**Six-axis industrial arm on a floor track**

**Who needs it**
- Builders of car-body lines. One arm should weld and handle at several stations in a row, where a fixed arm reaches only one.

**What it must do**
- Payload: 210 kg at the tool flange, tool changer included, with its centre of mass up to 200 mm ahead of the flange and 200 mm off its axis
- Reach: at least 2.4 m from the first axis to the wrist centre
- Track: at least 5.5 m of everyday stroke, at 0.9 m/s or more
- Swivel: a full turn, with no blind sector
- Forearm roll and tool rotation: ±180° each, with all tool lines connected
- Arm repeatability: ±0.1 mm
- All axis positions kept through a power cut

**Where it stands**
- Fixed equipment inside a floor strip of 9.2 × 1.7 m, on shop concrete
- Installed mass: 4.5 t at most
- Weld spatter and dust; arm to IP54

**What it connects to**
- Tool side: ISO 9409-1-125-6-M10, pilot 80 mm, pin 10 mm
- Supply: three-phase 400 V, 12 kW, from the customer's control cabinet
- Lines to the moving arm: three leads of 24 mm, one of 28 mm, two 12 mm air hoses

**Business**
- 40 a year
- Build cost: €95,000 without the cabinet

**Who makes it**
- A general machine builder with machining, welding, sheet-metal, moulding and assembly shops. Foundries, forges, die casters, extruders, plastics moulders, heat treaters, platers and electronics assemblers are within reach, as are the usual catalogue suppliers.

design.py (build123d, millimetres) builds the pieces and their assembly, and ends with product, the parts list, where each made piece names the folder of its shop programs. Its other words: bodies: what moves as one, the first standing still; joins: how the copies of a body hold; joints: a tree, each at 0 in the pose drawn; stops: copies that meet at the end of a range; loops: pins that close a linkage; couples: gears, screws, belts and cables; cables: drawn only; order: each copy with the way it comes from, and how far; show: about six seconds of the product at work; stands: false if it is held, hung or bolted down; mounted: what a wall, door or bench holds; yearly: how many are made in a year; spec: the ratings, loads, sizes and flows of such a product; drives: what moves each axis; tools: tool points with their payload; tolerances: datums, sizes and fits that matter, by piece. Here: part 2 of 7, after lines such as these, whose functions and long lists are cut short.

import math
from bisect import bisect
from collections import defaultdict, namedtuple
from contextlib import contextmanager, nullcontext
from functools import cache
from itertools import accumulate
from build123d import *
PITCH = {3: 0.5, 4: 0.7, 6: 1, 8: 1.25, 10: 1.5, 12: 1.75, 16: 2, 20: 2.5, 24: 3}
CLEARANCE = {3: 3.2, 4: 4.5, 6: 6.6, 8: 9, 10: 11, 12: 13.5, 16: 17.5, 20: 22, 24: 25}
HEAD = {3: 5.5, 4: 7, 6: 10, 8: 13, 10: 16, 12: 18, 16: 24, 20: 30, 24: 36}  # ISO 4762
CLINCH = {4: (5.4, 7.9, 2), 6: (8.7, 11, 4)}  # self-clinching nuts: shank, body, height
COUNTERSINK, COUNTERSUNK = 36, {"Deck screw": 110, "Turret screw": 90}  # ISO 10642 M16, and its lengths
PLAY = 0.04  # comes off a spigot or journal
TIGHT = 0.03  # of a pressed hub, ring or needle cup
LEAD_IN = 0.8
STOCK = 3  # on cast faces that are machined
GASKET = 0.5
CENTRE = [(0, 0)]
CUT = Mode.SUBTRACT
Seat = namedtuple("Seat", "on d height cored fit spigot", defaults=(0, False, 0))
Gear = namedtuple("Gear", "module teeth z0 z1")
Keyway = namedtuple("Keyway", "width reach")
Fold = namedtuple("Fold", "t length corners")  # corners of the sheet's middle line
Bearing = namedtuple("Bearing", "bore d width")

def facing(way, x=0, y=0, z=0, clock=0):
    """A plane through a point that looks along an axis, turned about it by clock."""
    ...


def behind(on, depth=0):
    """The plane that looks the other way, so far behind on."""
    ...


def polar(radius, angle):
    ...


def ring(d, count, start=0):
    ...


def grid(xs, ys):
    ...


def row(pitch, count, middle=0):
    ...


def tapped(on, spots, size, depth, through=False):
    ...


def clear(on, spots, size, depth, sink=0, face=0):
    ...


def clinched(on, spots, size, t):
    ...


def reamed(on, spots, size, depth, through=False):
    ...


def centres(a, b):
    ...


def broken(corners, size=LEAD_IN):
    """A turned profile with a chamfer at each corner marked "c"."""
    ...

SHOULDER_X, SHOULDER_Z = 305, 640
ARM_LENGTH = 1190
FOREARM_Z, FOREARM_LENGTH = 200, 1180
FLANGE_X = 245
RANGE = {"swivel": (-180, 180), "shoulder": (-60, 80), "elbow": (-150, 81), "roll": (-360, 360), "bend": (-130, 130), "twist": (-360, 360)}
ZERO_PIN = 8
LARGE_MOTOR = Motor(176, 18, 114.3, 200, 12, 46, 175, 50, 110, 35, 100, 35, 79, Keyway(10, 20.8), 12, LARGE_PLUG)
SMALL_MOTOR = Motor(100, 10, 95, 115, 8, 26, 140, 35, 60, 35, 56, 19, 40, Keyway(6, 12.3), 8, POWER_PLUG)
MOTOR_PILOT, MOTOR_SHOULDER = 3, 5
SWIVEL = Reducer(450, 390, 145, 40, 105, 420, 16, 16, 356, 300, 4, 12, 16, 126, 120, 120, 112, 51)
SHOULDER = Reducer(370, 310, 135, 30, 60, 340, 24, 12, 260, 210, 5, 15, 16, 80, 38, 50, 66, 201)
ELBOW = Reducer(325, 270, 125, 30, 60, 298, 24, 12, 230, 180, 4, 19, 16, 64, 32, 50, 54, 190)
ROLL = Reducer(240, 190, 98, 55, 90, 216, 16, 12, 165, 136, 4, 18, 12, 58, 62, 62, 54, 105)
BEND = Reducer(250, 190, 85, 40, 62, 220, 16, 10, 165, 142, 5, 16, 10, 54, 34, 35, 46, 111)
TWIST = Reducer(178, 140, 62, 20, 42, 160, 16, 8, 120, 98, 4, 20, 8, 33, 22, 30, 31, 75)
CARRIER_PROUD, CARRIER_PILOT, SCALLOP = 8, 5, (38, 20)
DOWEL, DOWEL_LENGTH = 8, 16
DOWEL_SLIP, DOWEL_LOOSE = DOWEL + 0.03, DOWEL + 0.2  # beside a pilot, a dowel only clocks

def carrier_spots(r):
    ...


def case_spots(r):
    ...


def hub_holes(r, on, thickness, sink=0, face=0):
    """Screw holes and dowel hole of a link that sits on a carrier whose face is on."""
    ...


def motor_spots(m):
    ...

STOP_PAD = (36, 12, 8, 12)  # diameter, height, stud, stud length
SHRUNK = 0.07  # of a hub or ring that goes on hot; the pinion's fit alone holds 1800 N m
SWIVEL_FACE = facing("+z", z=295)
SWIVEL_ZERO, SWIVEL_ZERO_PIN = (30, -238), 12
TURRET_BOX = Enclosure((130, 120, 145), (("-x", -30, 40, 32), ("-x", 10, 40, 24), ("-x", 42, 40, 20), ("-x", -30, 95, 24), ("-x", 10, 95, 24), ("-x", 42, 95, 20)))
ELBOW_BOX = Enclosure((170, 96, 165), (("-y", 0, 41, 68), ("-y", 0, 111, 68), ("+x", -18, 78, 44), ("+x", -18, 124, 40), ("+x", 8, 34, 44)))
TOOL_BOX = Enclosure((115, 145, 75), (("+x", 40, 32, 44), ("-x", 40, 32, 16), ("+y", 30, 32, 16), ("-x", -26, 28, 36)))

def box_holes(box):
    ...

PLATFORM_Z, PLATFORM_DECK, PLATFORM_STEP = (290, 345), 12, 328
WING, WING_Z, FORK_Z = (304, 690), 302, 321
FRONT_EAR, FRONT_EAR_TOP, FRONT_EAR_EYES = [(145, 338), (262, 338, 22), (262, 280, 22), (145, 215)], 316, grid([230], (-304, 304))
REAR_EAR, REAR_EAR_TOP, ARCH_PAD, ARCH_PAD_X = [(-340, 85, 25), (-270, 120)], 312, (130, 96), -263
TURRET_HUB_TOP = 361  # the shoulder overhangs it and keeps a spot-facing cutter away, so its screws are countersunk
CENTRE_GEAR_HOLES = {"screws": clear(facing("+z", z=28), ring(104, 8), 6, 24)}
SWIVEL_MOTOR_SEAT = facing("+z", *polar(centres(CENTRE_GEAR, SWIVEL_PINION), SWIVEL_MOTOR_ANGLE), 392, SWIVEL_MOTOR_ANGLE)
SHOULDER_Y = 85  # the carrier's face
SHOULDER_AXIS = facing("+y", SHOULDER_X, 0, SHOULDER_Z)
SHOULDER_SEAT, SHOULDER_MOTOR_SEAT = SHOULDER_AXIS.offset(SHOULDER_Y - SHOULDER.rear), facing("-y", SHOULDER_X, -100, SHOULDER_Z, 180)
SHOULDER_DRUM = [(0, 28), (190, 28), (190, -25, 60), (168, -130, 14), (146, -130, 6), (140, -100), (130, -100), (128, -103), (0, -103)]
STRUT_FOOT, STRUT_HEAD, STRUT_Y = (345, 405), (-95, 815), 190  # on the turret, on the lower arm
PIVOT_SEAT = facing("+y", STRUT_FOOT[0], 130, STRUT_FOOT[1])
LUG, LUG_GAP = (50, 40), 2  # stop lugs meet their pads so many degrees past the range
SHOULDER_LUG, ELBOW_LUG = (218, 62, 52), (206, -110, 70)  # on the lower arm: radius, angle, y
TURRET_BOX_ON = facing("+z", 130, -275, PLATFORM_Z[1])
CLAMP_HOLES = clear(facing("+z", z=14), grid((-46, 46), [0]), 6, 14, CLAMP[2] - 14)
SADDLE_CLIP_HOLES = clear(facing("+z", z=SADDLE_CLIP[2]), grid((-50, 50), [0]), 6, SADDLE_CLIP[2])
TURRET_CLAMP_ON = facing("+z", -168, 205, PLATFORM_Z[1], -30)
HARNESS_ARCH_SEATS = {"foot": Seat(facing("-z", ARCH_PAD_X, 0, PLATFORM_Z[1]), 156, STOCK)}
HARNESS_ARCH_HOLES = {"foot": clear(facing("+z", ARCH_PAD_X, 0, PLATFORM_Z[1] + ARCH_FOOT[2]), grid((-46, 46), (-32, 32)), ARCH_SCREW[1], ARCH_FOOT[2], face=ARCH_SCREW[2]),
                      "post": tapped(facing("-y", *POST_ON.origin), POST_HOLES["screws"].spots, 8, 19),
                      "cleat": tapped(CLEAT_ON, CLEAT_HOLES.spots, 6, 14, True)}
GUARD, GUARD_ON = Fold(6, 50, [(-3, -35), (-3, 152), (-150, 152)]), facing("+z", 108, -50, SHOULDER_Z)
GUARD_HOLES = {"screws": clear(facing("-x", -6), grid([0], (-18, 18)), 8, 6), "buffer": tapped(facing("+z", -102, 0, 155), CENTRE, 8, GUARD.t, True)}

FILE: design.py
TURRET_HOLES = {**hub_holes(SWIVEL, SWIVEL_FACE, TURRET_HUB_TOP - SWIVEL_FACE.origin.Z, face=COUNTERSINK),
                "swivel zero": reamed(facing("+z", z=PLATFORM_Z[1]), [SWIVEL_ZERO], SWIVEL_ZERO_PIN, PLATFORM_Z[1] - PLATFORM_Z[0], True),
                "swivel motor": tapped(SWIVEL_MOTOR_SEAT, motor_spots(LARGE_MOTOR), 12, 20),
                "reducer": tapped(SHOULDER_SEAT, case_spots(SHOULDER), 12, 23),
                "shoulder motor": tapped(SHOULDER_MOTOR_SEAT, motor_spots(LARGE_MOTOR), 12, 20),
                "pivot": tapped(PIVOT_SEAT.offset(-55), CENTRE, 16, 27),
                "fork pockets right": tapped(facing("-y", 0, -350, FORK_Z), grid((-120, 120), [0]), 16, 20, True),
                "fork pockets left": tapped(facing("+y", 0, 350, FORK_Z), grid((-120, 120), [0]), 16, 20, True),
                "box": tapped(TURRET_BOX_ON, box_holes(TURRET_BOX).spots, 6, PLATFORM_DECK, True),
                "clip": tapped(TURRET_CLAMP_ON, SADDLE_CLIP_HOLES.spots, 6, 24, True),
                "sling": clear(facing("+z", z=FRONT_EAR_TOP), FRONT_EAR_EYES, 20, FRONT_EAR_TOP - WING_Z),
                "front ears": clear(facing("+z", z=FRONT_EAR_TOP), grid([185], (-320, 320)), 8, FRONT_EAR_TOP - WING_Z),
                "rear ear": clear(facing("+z", z=REAR_EAR_TOP), grid([-318], (-68, 68)), 8, REAR_EAR_TOP - PLATFORM_Z[0]),
                "arch": tapped(behind(HARNESS_ARCH_SEATS["foot"].on), HARNESS_ARCH_HOLES["foot"].spots, 8, 13),
                "guard": tapped(facing("-x", *GUARD_ON.origin), GUARD_HOLES["screws"].spots, 8, 16),
                "swivel grease": tapped(facing("+z", 0, 105, 375), CENTRE, 10, 24, True),
                "shoulder grease": tapped(SHOULDER_MOTOR_SEAT, [(0, 112), (0, -112)], 10, 22, True)}

# ---------------------------------------------------------------- lower arm: from axis 2, z along it

SHOULDER_FACE, ELBOW_Y = facing("+y", y=SHOULDER_Y), 150
ELBOW_FACE = facing("+y", 0, ELBOW_Y, ARM_LENGTH, 90)
# Rows: height, rear and front, inner and outer side, fullness.
ARM_ROWS = [(-180, -246, 240, 92, 285, 5), (60, -254, 262, 92, 285, 5), (170, -250, 266, 92, 285, 5), (310, -240, 218, 94, 285, 5), (475, -226, 160, 96, 283, 5),
            (660, -210, 112, 98, 280, 5), (860, -192, 86, 98, 276, 5), (960, -182, 90, 98, 273, 5), (1050, -171, 108, 98, 270, 5), (1190, -148, 135, 100, 262, 5)]
ARM_WALL, ARM_MID = 13, 190
ARM_HUB, ARM_HUB_Y, ARM_HUB_WEB = 350, (80, 127), [(0, 88), (244, 88, 10), (244, 120), (0, 120)]
# Seen along axis 2, heel and nose round off into the hub. The strut swings through the mouth between the hub and the outer wall's ring.
ARM_FOOT = [(-258, 1400), (-258, -64, 110), (-158, -82, 24), (-100, -135), (150, -60), (172, 42, 24), (270, 68, 90), (270, 1400)]
ARM_HOOD, ARM_HOOD_ANGLES = [(250, 50, 5), (263, 50, 6), (280, 100), (280, 119), (232, 119), (232, 89), (262, 89)], (38, 142)  # arches over the reducer and the stop lugs
ARM_HOOD_FADE = Plane((0, 100, 140), z_dir=(0, 1, 0.62))
ARM_CUP = [(0, 153), (48, 153), (52, 142), (128, 142), (132, 146), (152, 146, 5), (152, 272, 10), (134, 272, 5), (124, 182, 12), (0, 182)]
ARM_SCOOP = [(0, 80), (178, 80), (171, 148, 10), (140, 148), (140, 300), (0, 300)]
ARM_BULKHEAD = [(0, 80), (191, 80), (183, 161, 20), (153, 161, 6), (153, 300), (0, 300)]
ARM_EAR, ARM_EYE = [(-60, 1320), (-232, 1345, 22), (-232, 1287, 22), (-136, 1232), (-112, 1282)], (-204, 1314)  # for the sling
ARM_WINDOWS = [(-20, 715, 110, 95), (5, 455, 60, 120)]  # in the inner wall: x, z, width, height
ARM_PORTS = [(-5, 335), (45, 340)]
ARM_RIB_ON, ARM_RIB_DEPTH = Plane((-188, 117, 0), (*polar(1, -35), 0), (*polar(1, -125), 0)), 9  # a pocketed shield under the elbow
ARM_RIB, ARM_RIB_POCKET = [(-22, 1150), (-28, 1010, 60), (-14, 940, 12), (31, 1020, 50), (31, 1150)], [(-11, 1160), (-17, 1012, 50), (-9, 972, 5), (20, 1024, 40), (20, 1160)]
ARM_PAD = [(-216, 472, 5), (-158, 450, 5), (-150, 408, 5), (-214, 388, 5)]  # on the rear inner edge
ARM_BLOCK = (-40, 895, 70, 70)  # on the inner wall: x, z, width, height
ARM_BARS = [(-135, 725, 90, 20), (18, 445, 90, 20), (10, 185, 80, 70)]  # seats for the dress pack on the outer wall
ARM_WEDGE = [(-168, 190, 6), (-238, 226, 6), (-240, 145, 6), (-195, 155, 6)]
ARM_PAD_YS = {"block": 89, "edge": 98, "wedge": 284, "bar": 287}
PIN_SEAT = facing("+y", STRUT_HEAD[0], 286, STRUT_HEAD[1])
PIN_BOSS_Y, SPACER_D = (90, 136), 46
ARM_CLAMPS_ON = [facing("+y", -95, 290, 255), facing("+y", -50, 288, 725)]
ARM_SEATS = {"shoulder face": Seat(behind(SHOULDER_FACE, CARRIER_PILOT), 310, STOCK, 120),
             "shoulder pilot": Seat(behind(SHOULDER_FACE), SHOULDER.carrier, CARRIER_PILOT, 120, True),
             "elbow face": Seat(behind(ELBOW_FACE, CARRIER_PILOT), 272, STOCK, 90),
             "elbow pilot": Seat(behind(ELBOW_FACE), ELBOW.carrier, CARRIER_PILOT, 90, True),
             "pin face": Seat(PIN_SEAT, 130, STOCK, 40),
             "pin bore": Seat(PIN_SEAT.offset(-42), 50, 42, 40, True),
             "spacer bore": Seat(facing("-y", STRUT_HEAD[0], PIN_BOSS_Y[1] + 2, STRUT_HEAD[1]), SPACER_D, PIN_BOSS_Y[1] + 2 - PIN_BOSS_Y[0], 34, True)}
EYE, EYE_WIDTH, EYE_BORE = 90, 44, 40
STRUT_TUBE, STRUT_BORE, STRUT_ROD, STRUT_TUBE_LENGTH, STRUT_ROD_LENGTH = 100, 80, 45, 540, 640
# The spacer slides in the arm's inner wall and is screwed against a step of the pin, so the pin alone sets the eye's play
PIN_END, PIN_STEP, PIN_SPACER_LENGTH = -177, -118.2, 60
HEAD_PIN = broken([(0, PIN_END), (12.5 - PLAY / 2, PIN_END, "c"), (12.5 - PLAY / 2, PIN_STEP), (20 - PLAY / 2, PIN_STEP, "c"), (20 - PLAY / 2, -73.8),
                   (25 - PLAY / 2, -73.8, "c"), (25 - PLAY / 2, 0), (48, 0, "c"), (48, 10, "c"), (0, 10)])
HEAD_PIN_HOLES = {"screws": clear(facing("+z", z=10), ring(76, 4, 45), 8, 10), "end": tapped(facing("-z", z=PIN_END), CENTRE, 12, 22)}
PIN_SPACER = broken([(12.5, 0, "c"), (SPACER_D / 2 - PLAY / 2, 0, "c"), (SPACER_D / 2 - PLAY / 2, PIN_SPACER_LENGTH, "c"), (12.5, PIN_SPACER_LENGTH, "c")])
BORE_CAP = [(0, 0), (SPACER_D / 2 - 1.5, 0), (SPACER_D / 2 - 1.5, -10), (SPACER_D / 2 - 0.5, -10), (SPACER_D / 2 + 0.1, -8), (SPACER_D / 2 + 0.1, 0), (26, 0), (26, 1.5, 1), (0, 1.5)]
FOOT_PIN = broken([(8.75, -50), (25 - PLAY / 2, -50, "c"), (25 - PLAY / 2, 0), (34, 0, "c"), (34, 37.8, "c"), (20 - PLAY / 2, 37.8), (20 - PLAY / 2, 82.2, "c"), (8.75, 82.2)])


def lug_faces(lug, z=0):
    """The two flanks of a stop lug on the lower arm."""
    radius, angle, y = lug
    (x, up), (dx, dz) = polar(radius, angle), polar(1, angle + 90)
    return [Plane((x, y, z + up), (0, 1, 0), (way * dx, 0, way * dz)).offset(LUG[1] / 2) for way in (1, -1)]


def zero_hole(lug, radius, y, x=0, z=0):
    """A zeroing hole that points at the axis, in line with a stop lug."""
    along, up = polar(1, lug[1])
    return reamed(Plane((x, y, z), (0, 1, 0), (along, 0, up)).offset(radius), CENTRE, ZERO_PIN, 8)


def stop_angles(lug, joint):
    """Where the lugs that those flanks meet stand on the other link."""
    past = LUG_GAP + 2 * math.degrees(math.atan((LUG[1] + STOP_PAD[1]) / 2 / (lug[0] - STOP_PAD[0] / 2)))
    low, high = RANGE[joint] if joint == "elbow" else (-RANGE[joint][1], -RANGE[joint][0])
    return lug[1] + low - past, lug[1] + high + past


TURRET_HOLES["fixture"] = clear(SHOULDER_AXIS.offset(72), [polar(r, -angle) for r in row(24, 2, SHOULDER_LUG[0]) for angle in stop_angles(SHOULDER_LUG, "shoulder")], 8, 88)
TURRET_HOLES["shoulder zero"] = zero_hole(SHOULDER_LUG, SHOULDER_DRUM[1][0], -12, SHOULDER_X, SHOULDER_Z)
ARM_HOLES = {**{"shoulder " + k: h for k, h in hub_holes(SHOULDER, SHOULDER_FACE, 40, 2).items()},
             **{"elbow " + k: h for k, h in hub_holes(ELBOW, ELBOW_FACE, 30, 2).items()},
             "shoulder zero": zero_hole(SHOULDER_LUG, SHOULDER_LUG[0] + LUG[0] / 2, 40),
             "elbow zero": zero_hole(ELBOW_LUG, ELBOW_LUG[0] + LUG[0] / 2, 65, z=ARM_LENGTH),
             "sling": clear(facing("+y", y=190), [(ARM_EYE[0], -ARM_EYE[1])], 20, 35),
             "pin screws": tapped(PIN_SEAT, HEAD_PIN_HOLES["screws"].spots, 8, 18),
             "shoulder grease": tapped(facing("+y", y=ARM_HUB_Y[1]), ring(70, 2), 10, 39, True),
             "elbow grease": tapped(facing("+y", 0, 182, ARM_LENGTH), ring(60, 2), 10, 29, True),
             "shoulder pads": tapped(lug_faces(SHOULDER_LUG)[0], CENTRE, 8, LUG[1], True),
             "elbow pads": tapped(lug_faces(ELBOW_LUG, ARM_LENGTH)[0], CENTRE, 8, LUG[1], True),
             **{name: tapped(on, holes.spots, 6, 26, True) for name, on, holes in zip(("clip", "clamp"), ARM_CLAMPS_ON, (SADDLE_CLIP_HOLES, CLAMP_HOLES))}}

# ---------------------------------------------------------------- elbow housing and forearm: from axis 3, x along the forearm

FOREARM_AXIS = facing("+x", z=FOREARM_Z)
ELBOW_SEAT, ELBOW_MOTOR_SEAT = facing("+y", y=ELBOW_Y - ELBOW.rear), facing("-y", y=-15, clock=180)
ELBOW_DRUM = [(0, 93), (166, 93), (166, 57, 6), (150, 55, 6), (145, 8, 15), (0, 8)]
ELBOW_ROOM = [(0, 95), (132, 95), (132, 26), (122, 20), (54, 15), (54, -30), (0, -30)]
ELBOW_WEB, ELBOW_EYE = [(0, -150), (220, -150, 20), (220, -60, 20), (190, -35), (190, 130), (60, 130)], (194, -122)
ELBOW_NECK, ELBOW_NECK_Y = [(0, 100), (140, -40), (190, -40, 15), (190, 190), (64, 190), (64, 152, 25), (0, 152)], (-12, 86)  # joins drum and gear case over nearly the drum's whole width
ELBOW_CHIN, ELBOW_CHIN_X = [(10, -110), (10, 150), (-90, 150), (-62, 70, 60)], (128, 188)
ELBOW_TIE, ELBOW_TIE_YS = [(5, 140), (70, 140), (70, 230), (52, 230, 8)], ((-12, 14), (58, 86))  # two ribs tie the gear room's floor back to the drum
ELBOW_POCKET, ELBOW_POCKET_Y = [(200, -22), (150, -22, 10), (146, 50, 20), (112, 108, 6), (160, 108, 8), (160, 58, 10), (200, 58)], (-4, 58)  # cores out neck and chin
CHIN_POCKET, CHIN_POCKET_X = [(0, 40), (0, 108), (-24, 112), (-60, 128, 8), (-44, 66, 20)], (142, 160)
ELBOW_OPEN = [(x, y) for x, y in case_spots(ELBOW) if x < -ELBOW.case_circle / 4]  # these screw holes run through the flange, into cast flutes
GEAR_CASE_REAR, GEAR_CASE_FLOOR, FOREARM_REAR, FOREARM_FRONT = 65, 84.4, 195, 850
LOBE, LOBE_FRONT = (146, 120), 166  # the walls round each pinion carry the forearm's load past its opening in the gear room
GEAR_CASE = [(0, GEAR_CASE_REAR - STOCK), (97, GEAR_CASE_REAR - STOCK, 6), (97, 135, 20), (130, 163, 6), (130, FOREARM_REAR + STOCK), (0, FOREARM_REAR + STOCK)]
GEAR_ROOM = [(0, GEAR_CASE_FLOOR + STOCK), (20, GEAR_CASE_FLOOR + STOCK), (23, 83), (77, 83, 5), (77, 200), (0, 200)]
# The arm's spur gears run at up to 19 m/s. They are hobbed with stock, and after hardening go out to a gear grinder for ISO 1328 grade 5 flanks.
WRIST_WHEEL, WRIST_PINION = Gear(2, 72, 0, 20), Gear(2, 40, -18, 0)
# For each wrist axis: where its motor stands round the forearm, the rear face of its wheel, and its shaft
Train = namedtuple("Train", "angle wheel_x d bore x0 x1")
TRAINS = {"twist": Train(72, 86, 18, 0, 68, 1003), "bend": Train(130, 107.6, 32, 23, 107.6, 968), "roll": Train(190, 129.2, 50, 38, 129.2, 878)}
SHAFT_LEAD_IN = 0.5
KEY, KEY_SUNK = (6, 4, 16), 2.5  # DIN 6885-3; it backs up a wheel's press fit
# Straight-sided splines, cut on the shafts, drive the wrist: ISO 14 8 x 46 x 50 and 6 x 28 x 32, and 6 x 14 x 18 in their proportions
Splines = namedtuple("Splines", "count root d width length")
SPLINES, SPLINE_FILLET = {"twist": Splines(6, 14, 18, 4, 32), "bend": Splines(6, 28, 32, 7, 30), "roll": Splines(8, 46, 50, 9, 36)}, 1
CUP_SUNK = 22  # a rear needle cup lies beyond the wheel and its key; a front one, with its sealing ring, behind the splines
CUP_SEALS, SHAFT_SEAL = {"bend": Bearing(18, 24, 3), "roll": Bearing(32, 39, 4)}, Bearing(50, 72, 8)
WHEEL_RING, WHEEL_RING_AT = Bearing(17.2, 20.7, 1.2), 18.5  # the twist wheel is pressed up to it, the others flush with their shafts
# Shims, chosen at assembly: for 0.3 of float in the stack of wheels, and for the mounting distance of each mitre gear
SHIMS = {"Wheel shim": Bearing(50.2, 62, 1.5), "Cartridge shim": Bearing(80.2, 100, 0.5), "Cross shim": Bearing(30.1, 42, 0.5), "Stub shim": Bearing(9, 18, 0.5)}
NEEDLE_18, NEEDLE_25, NEEDLE_32 = Bearing(18, 24, 16), Bearing(25, 32, 20), Bearing(32, 39, 20)
THRUST_18, THRUST_25, THRUST_32 = Bearing(18.4, 40, 1.5), Bearing(25.4, 42, 1.5), Bearing(32.4, 56, 1.5)
SHAFT_BEARING, SHAFT_BEARING_X, BULKHEAD_X = Bearing(50, 80, 16), 187, 830  # one at each end of the tube, with a seal behind it
SEAL_SUNK = SHAFT_BEARING.width + 1
SHAFT_RING, SHAFT_RING_X = Bearing(48.5, 53.1, 1.5), BULKHEAD_X + 2  # SW 50; it keeps the front bearing in its bore, and leaves the warm tube room to grow
SNAP_RINGS = {"twist": (WHEEL_RING, TRAINS["twist"].wheel_x + WHEEL_RING_AT), "roll": (SHAFT_RING, SHAFT_RING_X)}


def wrist_motor_seat(axis):
    y, z = polar(centres(WRIST_WHEEL, WRIST_PINION), TRAINS[axis].angle)
    return facing("-x", GEAR_CASE_REAR, y, FOREARM_Z + z)


def pinion_length(axis):
    return TRAINS[axis].wheel_x + WRIST_WHEEL.z1 - 1 - (GEAR_CASE_REAR - GASKET + MOTOR_SHOULDER)


def pinion_blank(axis):
    length, seat = pinion_length(axis), pinion_length("twist")
    well = [(15, length, "c"), (15, seat), (9.5, seat)] if length > seat else [(9.5, length, "c")]
    return broken([(9.5, 0, "c"), (21, 0, "c"), (21, length + WRIST_PINION.z0), (42, length + WRIST_PINION.z0, "c"), (42, length, "c"), *well])


def wheel_blank(axis):
    bore, width, hub = (TRAINS[axis].d - TIGHT) / 2, WRIST_WHEEL.z1, SHAFT_BEARING_X - SHIMS["Wheel shim"].width - TRAINS[axis].wheel_x
    front = {"roll": [(29, width), (29, hub, "c"), (bore, hub, "c")], "bend": [(bore, width, "c")], "twist": [(11.5, width), (11.5, WHEEL_RING_AT), (bore, WHEEL_RING_AT, "c")]}[axis]
    return broken([(bore, 0, "c"), (74, 0, "c"), (74, width, "c"), *front])


def shaft_keyway(axis):
    return Keyway(KEY[0], TRAINS[axis].d / 2 + KEY[1] - KEY_SUNK + 0.3)


def key_place(axis):
    """The middle of a shaft's key, from its rear end."""
    return TRAINS[axis].wheel_x - TRAINS[axis].x0 + WRIST_WHEEL.z1 / 2


def shaft_length(axis):
    return TRAINS[axis].x1 - TRAINS[axis].x0


def spline_gap(spline, less=0):
    """Foot and top of one flank of a gap that is centred on the first axis; the hub's tooth is so much less on each side."""
    half, side = math.radians(180 / spline.count), spline.width / 2 + less
    return [(x, x * math.tan(half) - side / math.cos(half)) for x in (spline.root / 2 + 2 * less, spline.d / 2 + 1)]


def needle_cup(axis):
    """The needle bearing in each end of a hollow shaft."""
    return {"bend": NEEDLE_18, "roll": NEEDLE_32}.get(axis)


def cup_floors(axis):
    width = needle_cup(axis).width
    return CUP_SUNK + width, shaft_length(axis) - SPLINES[axis].length - CUP_SEALS[axis].width - width - 2


def ring_groove(axis):
    """The diameter and both ends of the groove for a shaft's snap ring."""
    b, x = SNAP_RINGS[axis]
    start = x - TRAINS[axis].x0
    return b.bore, start - 0.1, start + b.width


BOX_PLATE, BOX_PLATE_T = [(-8, 336, 8), (36, 332, 20), (72, 315, 20), (122, 262, 10), (325, 262, 20), (325, 130, 8), (445, 130, 8), (445, 340, 20),
                          (470, 375, 8), (470, 472, 8), (215, 472, 8), (130, 368, 8), (-8, 368, 8)], 10
BOX_PLATE_X, BOX_PLATE_WINDOW = 168, (190, 60, 315, 330)
BOX_WING, BOX_WING_X = [(-8, 330), (-8, 368, 12), (178, 368, 14), (178, 262, 14), (140, 262, 30), (70, 205)], (138, 162)  # carries that plate
ELBOW_BOX_ON = facing("-x", BOX_PLATE_X, 385, 424)
BOX_PLATE_HOLES = {"screws": clear(facing("+x", BOX_PLATE_T), [(10, 352), (85, 352), (160, 352), (160, 280)], 10, BOX_PLATE_T),
                   "box": tapped(ELBOW_BOX_ON.offset(BOX_PLATE_X), box_holes(ELBOW_BOX).spots, 6, BOX_PLATE_T, True),
                   "clamp": tapped(facing("-x", 0, 385, 165), CLAMP_HOLES.spots, 6, BOX_PLATE_T, True)}
ELBOW_SEATS = {"reducer face": Seat(ELBOW_SEAT, 342, STOCK, 260),
               "reducer pilot": Seat(ELBOW_SEAT.offset(-67), ELBOW.body, 67, 230, True),
               "elbow motor face": Seat(ELBOW_MOTOR_SEAT, 239, STOCK, 104),
               "elbow motor pilot": Seat(ELBOW_MOTOR_SEAT.offset(-5), LARGE_MOTOR.pilot, 5, 104, True),
               "forearm face": Seat(FOREARM_AXIS.offset(FOREARM_REAR), 270, STOCK, 150),
               "forearm pilot": Seat(FOREARM_AXIS.offset(FOREARM_REAR - 10), 160, 10, 150, True),
               "thrust face": Seat(FOREARM_AXIS.offset(GEAR_CASE_FLOOR), 54, STOCK),
               **{f"plate boss {k + 1}": Seat(facing("+x", BOX_PLATE_X, y, z), 34, STOCK) for k, (y, z) in enumerate(BOX_PLATE_HOLES["screws"].spots)},
               **{f"{axis} motor face": Seat(wrist_motor_seat(axis), 144, STOCK, 84) for axis in TRAINS},
               **{f"{axis} motor pilot": Seat(wrist_motor_seat(axis).offset(-5), SMALL_MOTOR.pilot, 5, 84, True) for axis in TRAINS}}
FOREARM_TUBE = [(0, 184), (83, 184), (83, 192), (130, 192), (130, 217, 5), (92, 217, 8), (75, 245, 30), (75, 790, 40), (93, 828, 2), (120, 828, 4), (120, 853), (0, 853)]
FOREARM_ROOM = [(0, 180), (33, 180), (33, 217), (60, 224, 8), (60, 790, 30), (67, 811, 4), (50, 811, 4), (50, 800, 4), (33, 800),
                (33, BULKHEAD_X + STOCK), (50, BULKHEAD_X + STOCK), (53, 828), (78, 828, 4), (78, 856), (0, 856)]
FOREARM_SEATS = {"spigot end": Seat(behind(FOREARM_AXIS, -SHAFT_BEARING_X), 176, STOCK, 62),
                 "rear face": Seat(behind(FOREARM_AXIS, -FOREARM_REAR), 270, 8, 0, True, 160 - PLAY),
                 "bearing bore": Seat(behind(FOREARM_AXIS, -SHAFT_BEARING_X - SHAFT_BEARING.width), SHAFT_BEARING.d - TIGHT, SHAFT_BEARING.width, 62, True),
                 "seal bore": Seat(behind(FOREARM_AXIS, -SHAFT_BEARING_X - SEAL_SUNK - SHAFT_SEAL.width), SHAFT_SEAL.d, SHAFT_SEAL.width + 1, 62, True),
                 "front face": Seat(FOREARM_AXIS.offset(FOREARM_FRONT), 250, STOCK, 152),
                 "reducer pilot": Seat(FOREARM_AXIS.offset(FOREARM_FRONT - 9), ROLL.body, 9, 152, True),
                 "bulkhead face": Seat(FOREARM_AXIS.offset(BULKHEAD_X), 110, STOCK, 62),
                 "front bearing bore": Seat(FOREARM_AXIS.offset(BULKHEAD_X - SHAFT_BEARING.width), SHAFT_BEARING.d - TIGHT, SHAFT_BEARING.width, 62, True),
                 "front seal bore": Seat(FOREARM_AXIS.offset(BULKHEAD_X - SEAL_SUNK - SHAFT_SEAL.width), SHAFT_SEAL.d, SHAFT_SEAL.width + 1, 62, True)}
FOREARM_PORT = facing("+y", 839, 117, FOREARM_Z)  # into the room behind the roll reducer
FOREARM_CIRCLE = 228
FOREARM_DOWEL = [(FOREARM_CIRCLE / 2, 0)]
FOREARM_PAD, FOREARM_PAD_X, FOREARM_PAD_SPOTS = (80, 84, 80), 390, grid((-22, 22), (-28, 28))
FOREARM_HOLES = {"rear": clear(FOREARM_AXIS.offset(FOREARM_REAR + 20), ring(FOREARM_CIRCLE, 12, 15), 12, 20),
                 "dowel": reamed(behind(FOREARM_AXIS, -FOREARM_REAR), FOREARM_DOWEL, DOWEL_LOOSE, DOWEL_LENGTH / 2 + 1),
                 "grease": tapped(FOREARM_PORT, CENTRE, 10, 10),
                 "grease way": clear(FOREARM_PORT, CENTRE, 6, 40),
                 "zero": reamed(facing("+z", 840, 0, FOREARM_Z + 120), CENTRE, ZERO_PIN, 10),
                 "front": clear(behind(FOREARM_AXIS, 20 - FOREARM_FRONT), case_spots(ROLL), 12, 20),
                 **{name: tapped(facing(way, FOREARM_PAD_X, 0, FOREARM_Z + up * FOREARM_PAD[2]), FOREARM_PAD_SPOTS, 8, 12) for name, way, up in (("top", "+z", 1), ("bottom", "-z", -1))}}
FOREARM_BACK_FACES = {name + " screw face": Seat(FOREARM_HOLES[name].on, 262, 2, spigot=190) for name in ("rear", "front")}
ELBOW_HOLES = {"reducer": tapped(ELBOW_SEAT, [at for at in case_spots(ELBOW) if at not in ELBOW_OPEN], 12, 23),
               "reducer rear": tapped(ELBOW_SEAT, ELBOW_OPEN, 12, 33, True),
               "elbow motor": tapped(ELBOW_MOTOR_SEAT, motor_spots(LARGE_MOTOR), 12, 20),
               "forearm": tapped(FOREARM_AXIS.offset(FOREARM_REAR), FOREARM_HOLES["rear"].spots, 12, 25),
               "dowel": reamed(FOREARM_AXIS.offset(FOREARM_REAR), FOREARM_DOWEL, DOWEL, DOWEL_LENGTH / 2),
               "needle cup": reamed(FOREARM_AXIS.offset(GEAR_CASE_FLOOR), CENTRE, NEEDLE_18.d, GEAR_CASE_FLOOR - TRAINS["twist"].x0 + 2),
               "grease": tapped(facing("+y", 116, 99, FOREARM_Z), CENTRE, 10, 23, True),
               **{f"{axis} motor": tapped(wrist_motor_seat(axis), motor_spots(SMALL_MOTOR), 8, 25) for axis in TRAINS},
               "zero": zero_hole(ELBOW_LUG, 148.5, 38),
               "reducer grease": tapped(facing("-y", -20, 3, -112), CENTRE, 10, 17, True),  # filled here, the reducer vents through the lower arm's plugs
               "grease outlet": tapped(facing("+z", 100, 35, 368), CENTRE, 10, 18, True),
               "box plate": tapped(facing("+x", BOX_PLATE_X), BOX_PLATE_HOLES["screws"].spots, 10, 22)}
ELBOW_PORTS = [ELBOW_HOLES[name] for name in ("grease", "grease outlet", "reducer grease")]
DRUM_D, DRUM_WALL, DRUM_HOLE, DRUM_X, COLLAR_X = 290, 5, 160, (248, 455), (467, 570)
DRUM_INLET_X, COLLAR_OUTLET = 292, polar(110, 135)
DRUM_CORE, HOSE_RADIUS, HOSE_RUNS, HOSE_TURN = 92, 120, (275, 495), 105  # the sleeve inside the hose, both runs' x, and the angle where it turns back
SLIDE_BORE = 153  # the collar rides on the forearm by plastic strips
GROMMET = Bearing(39, 44, 2.5)  # bore, groove and lips
DRUM_HOLES = clear(facing("+z", FOREARM_PAD_X, 0, FOREARM_PAD[2] + 6), FOREARM_PAD_SPOTS, 8, 6, 64)
COLLAR_HOLES = tapped(facing("+x", COLLAR_X[1]), grid((-102, 102), [28]), 6, 14, True)
DRUM_SEATS = {"feet": Seat(behind(DRUM_HOLES.on, DRUM_HOLES.depth), 104, STOCK, 44)}
COLLAR_SEATS = {f"strap face {k + 1}": Seat(facing("+x", COLLAR_X[1], y, z), 28, STOCK) for k, (y, z) in enumerate(COLLAR_HOLES.spots)}

# ---------------------------------------------------------------- wrist: from the wrist centre, x along the forearm

ROLL_FACE, BEND_FACE, TWIST_FACE = facing("+x", -240), facing("+y", y=-50, clock=180), facing("+x", 228)
WRIST_NECK = [(0, -248), (95, -248), (95, -216, 6), (56.5, -216, 1), (55, -190, 20), (55, -30), (0, -30)]
NECK_ROOM = [(0, -250), (37, -250), (37, -150), (41, -146), (41, -15), (0, -15)]
WRIST_HEAD = [(0, -58), (88, -58), (88, 35, 5), (58, 35, 2), (53, 55, 10), (53, 102), (0, 102)]
HEAD_ROOM = [(0, -60), (41, -60), (41, 30, 6), (27, 40), (27, 104), (0, 104)]
STRAP_LUG_X = (-236, -218)
WRIST_SCREW_FACE = Seat(facing("+x", STRAP_LUG_X[1]), 192, 2, spigot=115)  # turned
Mitre = namedtuple("Mitre", "module teeth face back")
LARGE_MITRE, SMALL_MITRE = Mitre(3, 24, 12, 44), Mitre(2, 24, 11, 27.9)
NECK_BEARING, NECK_BEARING_AT = Bearing(45, 68, 12), (50, 212)  # behind the wrist centre
NEEDLE_AT, CIRCLIP_AT, CIRCLIP = (32, 144), 168.2, Bearing(24, 28, 1.2)  # a ring without lugs, pushed on with a sleeve
LOCK_NUT, BEND_PINION_END = Bearing(45, 65, 13), 238
# The lock nut is tightened on this spacer, which is ground to give the bearings their preload
NECK_SPACER = broken([(22.6, 62, "c"), (26, 62, "c"), (26, NECK_BEARING_AT[1], "c"), (22.6, NECK_BEARING_AT[1], "c")], 0.4)
NECK_SEAT, CARTRIDGE_COLLAR = NECK_BEARING.d - 0.02, (232.5, 239.5)
CARTRIDGE = broken([(NECK_SEAT / 2, 50, "c"), (39, 50, "c"), (39, 148), (40 - PLAY / 2, 150), (40 - PLAY / 2, CARTRIDGE_COLLAR[0]), *[(51.5, z, "c") for z in CARTRIDGE_COLLAR],
                    (NECK_SEAT / 2, CARTRIDGE_COLLAR[1], "c"), (NECK_SEAT / 2, NECK_BEARING_AT[1]), (31, NECK_BEARING_AT[1]), (31, 62), (NECK_SEAT / 2, 62)])
CARTRIDGE_HOLES = {"screws": clear(facing("+z", z=CARTRIDGE_COLLAR[0] + 2.8), ring(91, 6, 30), 4, 2.8, 4.2)}
CARTRIDGE_SEAT = facing("-x", SHIMS["Cartridge shim"].width - CARTRIDGE_COLLAR[0])
CROSS_BEARING, CROSS_BEARING_AT, CROSS_FACE = Bearing(30, 62, 16), (48, 64), 80
RETAINER = Bearing(55, 84, 3)
RETAINER_HOLES = {"screws": clear(facing("+z", z=RETAINER.width), ring(73, 4, 45), 4, RETAINER.width)}
CROSS_GEAR = Gear(2, 64, 22, 36)
CROSS_GEAR_SEAT = 27
CROSS_GEAR_BLANK = broken([(9.5, 0, "c"), (19, 0, "c"), (19, 22), (66, 22, "c"), (66, 36, "c"), (15, 36, "c"), (15, CROSS_GEAR_SEAT), (9.5, CROSS_GEAR_SEAT)])
CROSS_X = centres(CROSS_GEAR, CROSS_GEAR)
# The spur case's seal opens toward the gears. Its lip runs on a hardened, plunge-ground ring that is shrunk on the wrist body
CASE_SEAL, SEAL_SPIGOT, SEAL_RING_Y, SEAL_RING_WIDTH = Bearing(110, 130, 8), 100, 85, 16
SEAL_RING = broken([(SEAL_SPIGOT / 2, 0, "c"), (CASE_SEAL.bore / 2, 0, "c"), (CASE_SEAL.bore / 2, SEAL_RING_WIDTH, "c"), (SEAL_SPIGOT / 2, SEAL_RING_WIDTH, "c")])
SPUR_CASE_Y, SPUR_CASE_D, SPUR_CASE_HEIGHT, SPUR_CASE_FLOOR, SPUR_ROOM, SPUR_COVER_T = 90, 168, 30, 10, 138, 3
SPUR_LONG = [(CROSS_X + x, way * y) for x, y in (polar(76.5, a) for a in (60, 90, 120)) for way in (1, -1)]
SPUR_SHORT = [polar(76.5, a) for a in range(72, 289, 36)] + [(CROSS_X + x, y) for x, y in (polar(76.5, a) for a in (-20, 20))]
SPUR_DOWELS = grid([CROSS_X], (-56, 56))
SPUR_COVER_HOLES = {"long": clear(facing("+z", z=SPUR_COVER_T), SPUR_LONG, 6, SPUR_COVER_T), "short": clear(facing("+z", z=SPUR_COVER_T), SPUR_SHORT, 6, SPUR_COVER_T)}
SPUR_CASE_SEATS = {"first gear room": Seat(facing("+z", z=SPUR_CASE_FLOOR), SPUR_ROOM, SPUR_CASE_HEIGHT - SPUR_CASE_FLOOR),
                   "second gear room": Seat(facing("+z", CROSS_X, 0, SPUR_CASE_FLOOR), SPUR_ROOM, SPUR_CASE_HEIGHT - SPUR_CASE_FLOOR),
                   "seal bore": Seat(facing("+z", z=SPUR_CASE_FLOOR - CASE_SEAL.width), CASE_SEAL.d, CASE_SEAL.width, 0, True),
                   "boss opening": Seat(facing("+z", z=-1), CASE_SEAL.bore + 6, 3),
                   "hub opening": Seat(facing("+z", CROSS_X, 0, -1), 46, SPUR_CASE_FLOOR + 1)}
SPUR_CASE_HOLES = {"long": clear(facing("+z", z=SPUR_CASE_HEIGHT), SPUR_LONG, 6, SPUR_CASE_HEIGHT),
                   "short": tapped(facing("+z", z=SPUR_CASE_HEIGHT), SPUR_SHORT, 6, 12),
                   "grease": tapped(facing("+x", CROSS_X + SPUR_CASE_D / 2, 0, 19), CENTRE, 10, (SPUR_CASE_D - SPUR_ROOM) / 2, True),
                   "dowels": reamed(facing("+z", z=SPUR_CASE_FLOOR), SPUR_DOWELS, DOWEL_SLIP, SPUR_CASE_FLOOR, True)}


def cross_seats(x, top):
    return {"retainer well": Seat(facing("+y", x, CROSS_FACE), 88, top - CROSS_FACE, 50),
            "bearing bore": Seat(facing("+y", x, CROSS_BEARING_AT[0]), CROSS_BEARING.d, 2 * CROSS_BEARING.width, 50, True)}


STRAP_X = (COLLAR_X[1] - FOREARM_LENGTH, STRAP_LUG_X[1])
STRAP = Fold(3, 100, [(STRAP_X[0] + 1.5, 88), (STRAP_X[0] + 1.5, 129.5), (STRAP_X[1] + 1.5, 129.5), (STRAP_X[1] + 1.5, 96)])
ARCH, ARCH_X, ARCH_RADIUS = Fold(3, 90, [(-126.5, -40), (-126.5, 126.5), (126.5, 126.5), (126.5, -40)]), -283, 125
ARCH_SPOTS = grid((-25, 25), [-25])
ARCH_HOLES = {"right": clinched(facing("-y", y=-128), ARCH_SPOTS, 6, 3), "left": clinched(facing("+y", y=128, clock=180), ARCH_SPOTS, 6, 3)}
STRAP_HOLES = {"collar": clear(facing("+x", STRAP_X[0] + 3), grid([102], (-28, 28)), 6, 3),
               "wrist": clear(facing("+x", STRAP_X[1] + 3), grid([107], (-18, 18)), 6, 3),
               "arch": clear(facing("+y", ARCH_X, 131), grid((-25, 25), (-25, 25)), 6, 3)}
WRIST_SEATS = {"rear face": Seat(behind(ROLL_FACE, CARRIER_PILOT), 200, STOCK, 70),
               "roll pilot": Seat(behind(ROLL_FACE), ROLL.carrier, CARRIER_PILOT, 70, True),
               "cartridge collar": Seat(CARTRIDGE_SEAT, 104, 8, 70),
               "cartridge bore": Seat(facing("-x", -145), 80, 87, 70, True),
               "right face": Seat(behind(BEND_FACE, CARRIER_PILOT), 186, STOCK, 78),
               "bend pilot": Seat(behind(BEND_FACE), BEND.carrier, CARRIER_PILOT, 78, True),
               "boss end": Seat(facing("+y", y=100), 116, 2, 50),
               "seal spigot": Seat(facing("+y", y=SEAL_RING_Y), 150, 15, 0, True, SEAL_SPIGOT + SHRUNK),
               **cross_seats(0, 100)}
WRIST_HOLES = {**{"roll " + k: h for k, h in hub_holes(ROLL, ROLL_FACE, 22).items()},
               **{"bend " + k: h for k, h in hub_holes(BEND, BEND_FACE, 83, 5, 20).items()},
               "retainer": tapped(facing("+y", y=CROSS_FACE), RETAINER_HOLES["screws"].spots, 4, 9),
               "straps": tapped(facing("+x", STRAP_LUG_X[1]), [(way * y, z) for y, z in STRAP_HOLES["wrist"].spots for way in (1, -1)], 6, 18, True),
               "cartridge": tapped(CARTRIDGE_SEAT, CARTRIDGE_HOLES["screws"].spots, 4, 10),
               "roll zero": reamed(facing("+z", -230, 0, 95), CENTRE, ZERO_PIN, 10),
               "bend zero": reamed(facing("+z", 0, -30, WRIST_HEAD[1][0]), CENTRE, ZERO_PIN, 7),
               "grease": tapped(facing("+y", -125, 58), CENTRE, 10, 18, True)}
CHEEK_Y, CHEEK_WEB = (-93, -57), [(25, 122), (130, 104, 60), (180, 72, 12)]
NECK_SWING = 114  # the wedge flares into the cheek round the room that the neck takes at each end of its swing
HAUNCH = [(61, 68), (96, 107), (130, 100, 60), (178, 70, 12)]
HAND_SEAT, CHEEK_SEAT = TWIST_FACE.offset(-TWIST.rear), behind(BEND_FACE, BEND.front)
HAND_BARREL = [(0, 92), (22, 92), (89, 149, 12), (89, 189), (0, 189)]
HAND_WEDGE = [(92, 20, 6), (132, 66, 20), (176, 66, 12)]
HAND_PAD = [(62, 50, 10), (80, 84, 20), (150, 88, 30), (180, 72, 12)]
HAND_ROOM = [(0, 101), (27, 101, 8), (27, 158), (32, 163), (67, 163), (67, 192), (0, 192)]
HAND_POCKET = [(0, 120), (54, 120, 8), (65, 135), (65, 170), (0, 170)]  # cores out the wedge toward the cheek
HAND_SEATS = {"cheek face": Seat(CHEEK_SEAT, 258, STOCK, 180),
              "bend pilot": Seat(CHEEK_SEAT.offset(-34), BEND.body, 34, 180, True),
              "front face": Seat(HAND_SEAT, 188, STOCK, 130),
              "twist pilot": Seat(HAND_SEAT.offset(-21), TWIST.body, 21, 130, True),
              "case face": Seat(facing("+y", CROSS_X, SPUR_CASE_Y), 200, STOCK, 50),
              **cross_seats(CROSS_X, SPUR_CASE_Y)}
HAND_PORT = facing("-y", 146, -92)
HAND_HOLES = {"grease": tapped(HAND_PORT, CENTRE, 10, 12),
              "grease way": clear(HAND_PORT, CENTRE, 6, 65),
              "bend reducer": tapped(CHEEK_SEAT, case_spots(BEND), 10, 37),
              "bend zero": reamed(facing("+z", 0, CHEEK_Y[1] - 16, BEND.flange / 2), CENTRE, ZERO_PIN, 10),
              "twist zero": reamed(facing("-y", 174, -89), CENTRE, ZERO_PIN, 10),
              "twist reducer": tapped(HAND_SEAT, case_spots(TWIST), 8, 16),
              "retainer": tapped(facing("+y", CROSS_X, CROSS_FACE), RETAINER_HOLES["screws"].spots, 4, 9),
              "case": tapped(facing("+y", y=SPUR_CASE_Y), SPUR_LONG, 6, 14),
              "dowels": reamed(facing("+y", y=SPUR_CASE_Y), SPUR_DOWELS, DOWEL, DOWEL_LENGTH / 2)}
WRIST_CAP = broken([(95, 0, "c"), (125, 0, "c"), (125, 21), (120, 26), (98, 26), (96, 44), (91, 48), (0, 48), (0, 38), (88, 38), (88, 25), (95, 25)])
WRIST_CAP_TAPS = tapped(facing("-z", z=-BEND.rear), ring(208, 8, 22.5), 4, 11)  # small screws keep the cap on the reducer until the large ones go in
WRIST_CAP_HOLES = {"screws": clear(facing("+z", z=26), case_spots(BEND), 10, 26),
                   "small screws": clear(facing("+z", z=26), WRIST_CAP_TAPS.spots, 4, 26),
                   "grease": tapped(facing("+z", z=48), [(72, 0)], 10, 10, True)}
# ISO 9409-1-125-6-M10 with its pilot of 80 and pin hole of 10, and a second circle of 160.
FLANGE_T, FLANGE_PILOT, FLANGE_CIRCLE, TOOL_DOWEL = FLANGE_X - TWIST_FACE.origin.X, 80, 125, (10, 20)
TOOL_FLANGE = broken([(0, -FLANGE_T), (TWIST.carrier / 2, -FLANGE_T), (TWIST.carrier / 2, -22, "c"), (89, -22, "c"), (89, 0, "c"), (FLANGE_PILOT / 2, 0, "c"), (FLANGE_PILOT / 2, -6), (0, -6)])
TOOL_FLANGE_HOLES = {"hub": clear(facing("+z", z=-9), carrier_spots(TWIST), 8, FLANGE_T - 9, 9),
                     "dowel": reamed(facing("+z", z=-6), [(-TWIST.dowel, 0)], DOWEL_LOOSE, FLANGE_T - 6, True),
                     "inner circle": tapped(Plane.XY, ring(FLANGE_CIRCLE, 6), 10, 22, True),
                     "outer circle": tapped(Plane.XY, ring(160, 6, 30), 10, 22, True),
                     "grease": tapped(facing("+z", z=-6), CENTRE, 10, FLANGE_T - 6, True),
                     "zero": reamed(facing("-x", -89, 0, -11), CENTRE, ZERO_PIN, 10),
                     "pin": reamed(Plane.XY, [(0, FLANGE_CIRCLE / 2)], TOOL_DOWEL[0], TOOL_DOWEL[1] / 2)}

# The reducers' input gears, in each reducer's coordinates
Input = namedtuple("Input", "rear front bore socket keyway holes")
THROW, STUB = 1.5, 26
# A pair of 61907 or 61906 carries a wrist's input gear with its mitre wheel; the swivel's stands on one 61822.
INPUT_BEARINGS = {SWIVEL: Bearing(110, 140, 16), BEND: Bearing(35, 55, 10), TWIST: Bearing(30, 47, 9)}
INPUTS = {SWIVEL: Input(-140, 20, 88, None, None, tapped(facing("+z", z=20), CENTRE_GEAR_HOLES["screws"].spots, 6, 14)),
          SHOULDER: Input(-180.5, -3, 13.5, (35, -181, -105), LARGE_MOTOR.keyway, clear(facing("+z", z=-92), CENTRE, 12, 13, 90)),
          ELBOW: Input(-160.5, -3, 13.5, (35, -161, -85), LARGE_MOTOR.keyway, clear(facing("+z", z=-72), CENTRE, 12, 13, 70)),
          ROLL: Input(-96, -3, 38, None, None, None),
          BEND: Input(-77, 5, 9, (19, -20.5, 5), SMALL_MOTOR.keyway, clear(facing("-z", z=-29), CENTRE, 8, 8, 48)),
          TWIST: Input(-71, -3, 9, (19, -71, -45.6), SMALL_MOTOR.keyway, clear(facing("+z", z=-37), CENTRE, 8, 8, 35))}

# ---------------------------------------------------------------- tool: z out of the flange

SPACER_LENGTH, SPACER_RADII, SPACER_WAIST, SPACER_FILLET = 120, (92, 48, 73), (14, 98), 4  # a spool: rear flange, waist and front flange
SPACER_BLANK = broken([(32, -5, "c"), (FLANGE_PILOT / 2 - PLAY / 2, -5, "c"), (FLANGE_PILOT / 2 - PLAY / 2, 0), (SPACER_RADII[0], 0, "c"), (SPACER_RADII[0], SPACER_WAIST[0], "c"),
                       (SPACER_RADII[2], SPACER_WAIST[0]), (SPACER_RADII[2], SPACER_LENGTH, "c"),
                       (FLANGE_PILOT / 2, SPACER_LENGTH, "c"), (FLANGE_PILOT / 2, SPACER_LENGTH - 8), (32, SPACER_LENGTH - 8)])
# The spacer is screwed to the flange's outer circle, and repeats its ISO 9409-1 face, pilot and pin for the changer
PIN_SOCKET = reamed(facing("-z"), [(0, -FLANGE_CIRCLE / 2)], TOOL_DOWEL[0] + 0.03, TOOL_DOWEL[1] / 2 + 1)
TOOL_SPACER_HOLES = {"flange": clear(facing("-z"), TOOL_FLANGE_HOLES["outer circle"].spots, 10, SPACER_WAIST[0]),
                     "changer": tapped(facing("+z", z=SPACER_LENGTH), ring(FLANGE_CIRCLE, 6), 10, SPACER_LENGTH - SPACER_WAIST[1], True),
                     "changer pin": TOOL_FLANGE_HOLES["pin"]._replace(on=facing("+z", z=SPACER_LENGTH)),
                     "pin": PIN_SOCKET._replace(depth=SPACER_WAIST[0], through=True)}
CHANGER_D, CHANGER_FLATS, CHANGER_HEIGHT = 240, 220, 80
CHANGER_HOLES = {"screws": clear(facing("+z", z=43), ring(FLANGE_CIRCLE, 6), 10, 43, CHANGER_HEIGHT - 43, 20),
                 "pin": PIN_SOCKET,
                 "plate": tapped(facing("-y", 0, -CHANGER_FLATS / 2, 40), grid((10, 36), [0]), 8, 16)}
TOOL_PLATE, TOOL_PLATE_T = [(-55, -132, 8), (55, -132, 8), (55, 115, 8), (-110, 115, 8), (-110, 20, 8), (-55, 20, 8)], 6
# The changer's modules, in its coordinates: signals and their bus node on one flat, air on the other.
SIGNAL_BODY, SIGNAL_WIDTH = [(110, 38), (196, 38, 6), (204, 56, 6), (204, 104, 6), (178, 118, 6), (110, 118)], 100
BUS_NODE, BUS_PORTS = (96, 84, 30), [facing("+x", 216, y, 23) for y in (-20, 20)]
MODULE_PLUG = [(0, 0), (15, 0), (15, 8), (19, 8, 2), (19, 24, 2), (14, 24), (14, 34), (16, 34, 1), (16, 42, 4), (0, 42)]
MODULE_PLUGS = [facing("+x", SIGNAL_BODY[3][0], y, 82) for y in (-26, 26)]
AIR_BODY, AIR_WIDTH = [(-110, 8), (-196, 8, 5), (-196, 26), (-252, 26, 5), (-252, 50, 5), (-200, 50), (-200, 92, 8), (-170, 104, 8), (-110, 104)], 96
AIR_BLOCK, AIR_BLOCK_AT, AIR_INLET = (76, 62, 26), (-152, -74), facing("-z", -170, -20, -6)
AIR_FITTING = 22
AIR_PORTS = [(facing("+z", -236, y, 50), facing("+z", x, -90, 8 + AIR_BLOCK[2])) for y, x in zip((26, 0, -26), (-128, -152, -176))]
SILENCER_SEAT = Plane((-236, 0, 14), (0, 1, 0), Vector(0, 0, -1).rotate(Axis.Y, -29))  # the valves' exhaust leans toward the wrist
SILENCER = [(0, 0), (9, 0), (9, 20), (14, 24), (12, 88, 6), (5, 100), (4, 108, 2), (0, 108)]
TOOL_BOX_AT, CAMERA_AT, CAMERA, LENS = (0, -62), (-60, 78), (72, 72, 72), (76, 62)
CAMERA_PLUG = [(0, 0), (11, 0), (11, 10, 1), (8, 10), (8, 22, 3), (0, 22)]
LENS_SEAT, LENS_THREAD, LENS_PITCH = facing("+y", 0, CAMERA[1] / 2, CAMERA[2] / 2 + 3), 25.4, 0.794  # C-mount
CAMERA_HOLES = clear(facing("+z", z=39), grid((-28, 28), [-26]), 6, 39, CAMERA[2] - 39)
TOOL_PLATE_HOLES = {"screws": clear(facing("+z", 0, 40, TOOL_PLATE_T), CHANGER_HOLES["plate"].spots, 8, TOOL_PLATE_T),
                    "box": tapped(facing("+z", *TOOL_BOX_AT, TOOL_PLATE_T), box_holes(TOOL_BOX).spots, 6, TOOL_PLATE_T, True),
                    "camera": tapped(facing("+z", *CAMERA_AT, TOOL_PLATE_T), CAMERA_HOLES.spots, 6, TOOL_PLATE_T, True)}


# ---------------------------------------------------------------- features, each used inside a BuildPart


def outline(on, corners):
    """A sketch through corners; a corner's third number rounds it."""
    spots = [Vector(*c[:2]) for c in corners]
    runs = []
    for k, corner in enumerate(corners):
        at, radius = spots[k], corner[2] if len(corner) > 2 else 0
        a, b = (spots[k - 1] - at).normalized(), (spots[(k + 1) % len(spots)] - at).normalized()
        half = math.radians(a.get_angle(b)) / 2
        back = radius / math.tan(half)
        runs.append([at + a * back, at + (a + b).normalized() * (radius / math.sin(half) - radius), at + b * back] if radius else [at])
    with BuildSketch(on) as sketch:
        with BuildLine():
            for run, following in zip(runs, runs[1:] + runs[:1]):
                if len(run) == 3:
                    ThreePointArc(*run)
                if (following[0] - run[-1]).length > 1e-6:
                    Line(run[-1], following[0])
        make_face()
    return sketch.sketch


def both_sides(half):
    """A whole outline from its half beside the first axis."""
    return half + [(c[0], -c[1], *c[2:]) for c in reversed(half)]


def inset(corners, wall):
    """A convex outline, drawn clockwise, moved in by wall."""
    spots, out = [Vector(*c[:2]) for c in corners], []
    for k, corner in enumerate(corners):
        a, b = (spots[k - 1] - spots[k]).normalized(), (spots[(k + 1) % len(spots)] - spots[k]).normalized()
        at = spots[k] + (a + b) * (wall / a.cross(b).length)
        out.append((at.X, at.Y, 10))
    return out


def prism(on, corners, z0, z1, mode=Mode.ADD):
    extrude(outline(on.offset(z0), corners), z1 - z0, dir=on.z_dir, mode=mode)


def cored(corners, wall, z0, z1):
    """Hollows an upright prism, and leaves its wall."""
    plan = outline(Plane.XY.offset(z0), corners).face()
    extrude(Face(plan.outer_wire().offset_2d(-wall)), z1 - z0, dir=(0, 0, 1), mode=CUT)


def turned(profile, on=Plane.XY, mode=Mode.ADD):
    """Revolves corners (radius, height) about the plane's normal."""
    revolve(outline(Plane(on.origin, on.x_dir, -on.y_dir), profile), Axis(on.origin, on.z_dir), mode=mode)


def boss(d, z0, z1, on=Plane.XY, spots=CENTRE, mode=Mode.ADD):
    with Locations(*[on.location * Pos(x, y, (z0 + z1) / 2) for x, y in spots]):
        Cylinder(d / 2, z1 - z0, mode=mode)


def pad(width, height, z0, z1, on=Plane.XY, spots=CENTRE, radius=0, mode=Mode.ADD):
    with BuildSketch(on.offset(z0)) as sketch:
        with Locations(*spots):
            RectangleRounded(width, height, radius) if radius else Rectangle(width, height)
    extrude(sketch.sketch, z1 - z0, dir=on.z_dir, mode=mode)


def sleeve(bore, d, z0, z1, mode=Mode.ADD):
    turned([(bore / 2, z0), (d / 2, z0), (d / 2, z1), (bore / 2, z1)], mode=mode)


def bend_radius(t):
    return t if t < 6 else 1.25 * t


def folded(fold, on=Plane.XZ, radius=None):
    """Sheet with square bends, as long to one side of the plane as to the other."""
    spots, radius = [Vector(*c) for c in fold.corners], radius or bend_radius(fold.t)
    ways = [(b - a).normalized() for a, b in zip(spots, spots[1:])]
    skins = {1: [], -1: []}
    for at, before, after in zip(spots, [Vector()] + ways, ways + [Vector()]):
        turn = before.cross(after).Z
        for side, skin in skins.items():
            corner = at + Vector(0, 0, side).cross(before + after) * (fold.t / 2)
            skin.append((corner.X, corner.Y, (radius + fold.t * (turn * side < 0)) * abs(turn)))
    prism(on, skins[1] + skins[-1][::-1], -fold.length / 2, fold.length / 2)


def drill_size(holes):
    """Diameter and full depth of the drill that starts these holes."""
    if holes.kind == "clear":
        return CLEARANCE[holes.size], holes.depth + 1
    if holes.kind == "clinch":
        return CLINCH[holes.size][0], holes.depth + 1
    if holes.kind == "ream":
        return round(holes.size - 0.2, 1) if holes.size < 13 else math.ceil(2 * holes.size - 1) / 2, holes.depth + (1 if holes.through else 0.55)
    return round(holes.size - PITCH[holes.size], 1), holes.depth + (1 if holes.through else 2 * PITCH[holes.size])


def sink_size(holes):
    return holes.face or HEAD[holes.size] + (2 if holes.size > 8 else 1)


def drilled(*patterns):
    for holes in patterns:
        d, depth = drill_size(holes)
        radius = d / 2 if holes.kind in ("clear", "clinch") else holes.size / 2
        top = [(0, holes.sink + 1), (sink_size(holes) / 2, holes.sink + 1), (sink_size(holes) / 2, 0), (radius, 0)] if holes.sink else [(0, 0.5), (radius, 0.5)]
        if holes.face and not holes.sink:
            top = [(0, 0.5), (holes.face / 2 + 0.5, 0.5), (radius, radius - holes.face / 2)]
        end = [(radius, -depth), (0, -depth)] if holes.through else [(radius, -holes.depth), (d / 2, -holes.depth), (d / 2, -depth), (0, -depth - 0.3 * d)]
        with BuildPart(mode=Mode.PRIVATE) as hole:
            turned(top + end)
        with Locations(*[holes.on.location * Pos(x, y) for x, y in holes.spots]):
            add(hole.part, mode=CUT)


def machined(seats):
    for seat in seats.values():
        r, inner, h = seat.d / 2, seat.spigot / 2, seat.height
        if seat.spigot and seat.fit:
            turned([(inner, 0), (r, 0), (r, h + 1), (inner - LEAD_IN - 1, h + 1), (inner, h - LEAD_IN)], seat.on, CUT)
        elif seat.fit:
            turned([(0, 0), (r, 0), (r, h - LEAD_IN), (r + LEAD_IN + 0.2, h + 0.2), (0, h + 0.2)], seat.on, CUT)
        else:
            turned([(inner, 0), (r, 0), (r, h + 1), (inner, h + 1)], seat.on, CUT)


def backlash(module):
    return 0.06 * module


def flank(module, teeth, radii):
    """Points on the flank of a 20 degree involute gap that is centred on the first axis."""
    pitch, pressure = module * teeth / 2, math.radians(20)
    points = []
    for radius in radii:
        angle = math.acos(min(pitch * math.cos(pressure) / radius, 1))
        half = (math.pi * module / 2 + backlash(module)) / (2 * pitch) + math.tan(angle) - angle - math.tan(pressure) + pressure
        points.append(polar(radius, math.degrees(half)))
    return points


def toothed(gear, lift=0):
    """Cuts the gaps of a spur gear; a tooth stands on +x."""
    pitch = gear.module * gear.teeth / 2
    root, tip = pitch - 1.25 * gear.module, pitch + 1.1 * gear.module
    heel = root + 0.35 * gear.module
    start = max(heel, pitch * math.cos(math.radians(20)))
    foot, *curve = flank(gear.module, gear.teeth, (heel, start, pitch, tip))
    with BuildSketch(mode=Mode.PRIVATE) as gap:
        with BuildLine():
            ThreePointArc(*curve)
            Polyline((root, 0), (root, 0.38 * gear.module), foot, *curve[:start > heel])
            Line(curve[-1], (tip + 1, 0))
            mirror(about=Plane.XZ)
        make_face()
    with BuildSketch(Plane.XY.offset(gear.z0 + lift)) as gaps:
        with PolarLocations(0, gear.teeth, 180 / gear.teeth):
            add(gap.sketch)
    extrude(gaps.sketch, gear.z1 - gear.z0, dir=(0, 0, 1), mode=CUT)


def mitre_head(gear):
    """The toothed head of a mitre gear, with its apex at the origin and its back toward +z."""
    cone = gear.module * gear.teeth / math.sqrt(2)
    toe = 1 - gear.face / cone
    tip, root = [((cone + h) / math.sqrt(2), (cone - h) / math.sqrt(2)) for h in (gear.module, -1.25 * gear.module)]
    turned([(0, root[1] * toe), (root[0] * toe - 1, root[1] * toe), (tip[0] * toe, tip[1] * toe), tip, (root[0] - 1, root[1] + 1), (root[0] - 1, gear.back), (0, gear.back)])
    side = flank(gear.module, gear.teeth * math.sqrt(2), [cone + h * gear.module for h in (-1.25, -0.4, 0.4, 1.2)])
    heel = [Vector(x / math.sqrt(2), y, (2 * cone - x) / math.sqrt(2)) for x, y in both_sides(side)]
    gap = Solid.make_loft([Wire.make_polygon([p * share for p in heel]) for share in (toe - 0.08, 1.05)], ruled=True)
    with PolarLocations(0, gear.teeth, 180 / gear.teeth):
        add(gap, mode=CUT)


def spline_gaps(spline, z, less=0):
    foot, top = spline_gap(spline, less)
    gap = outline(Plane.XY, both_sides([(*foot, SPLINE_FILLET), top])[::-1])
    with BuildSketch(Plane.XY.offset(z)) as gaps:
        with PolarLocations(0, spline.count, 180 / spline.count):
            add(gap)
    return gaps.sketch
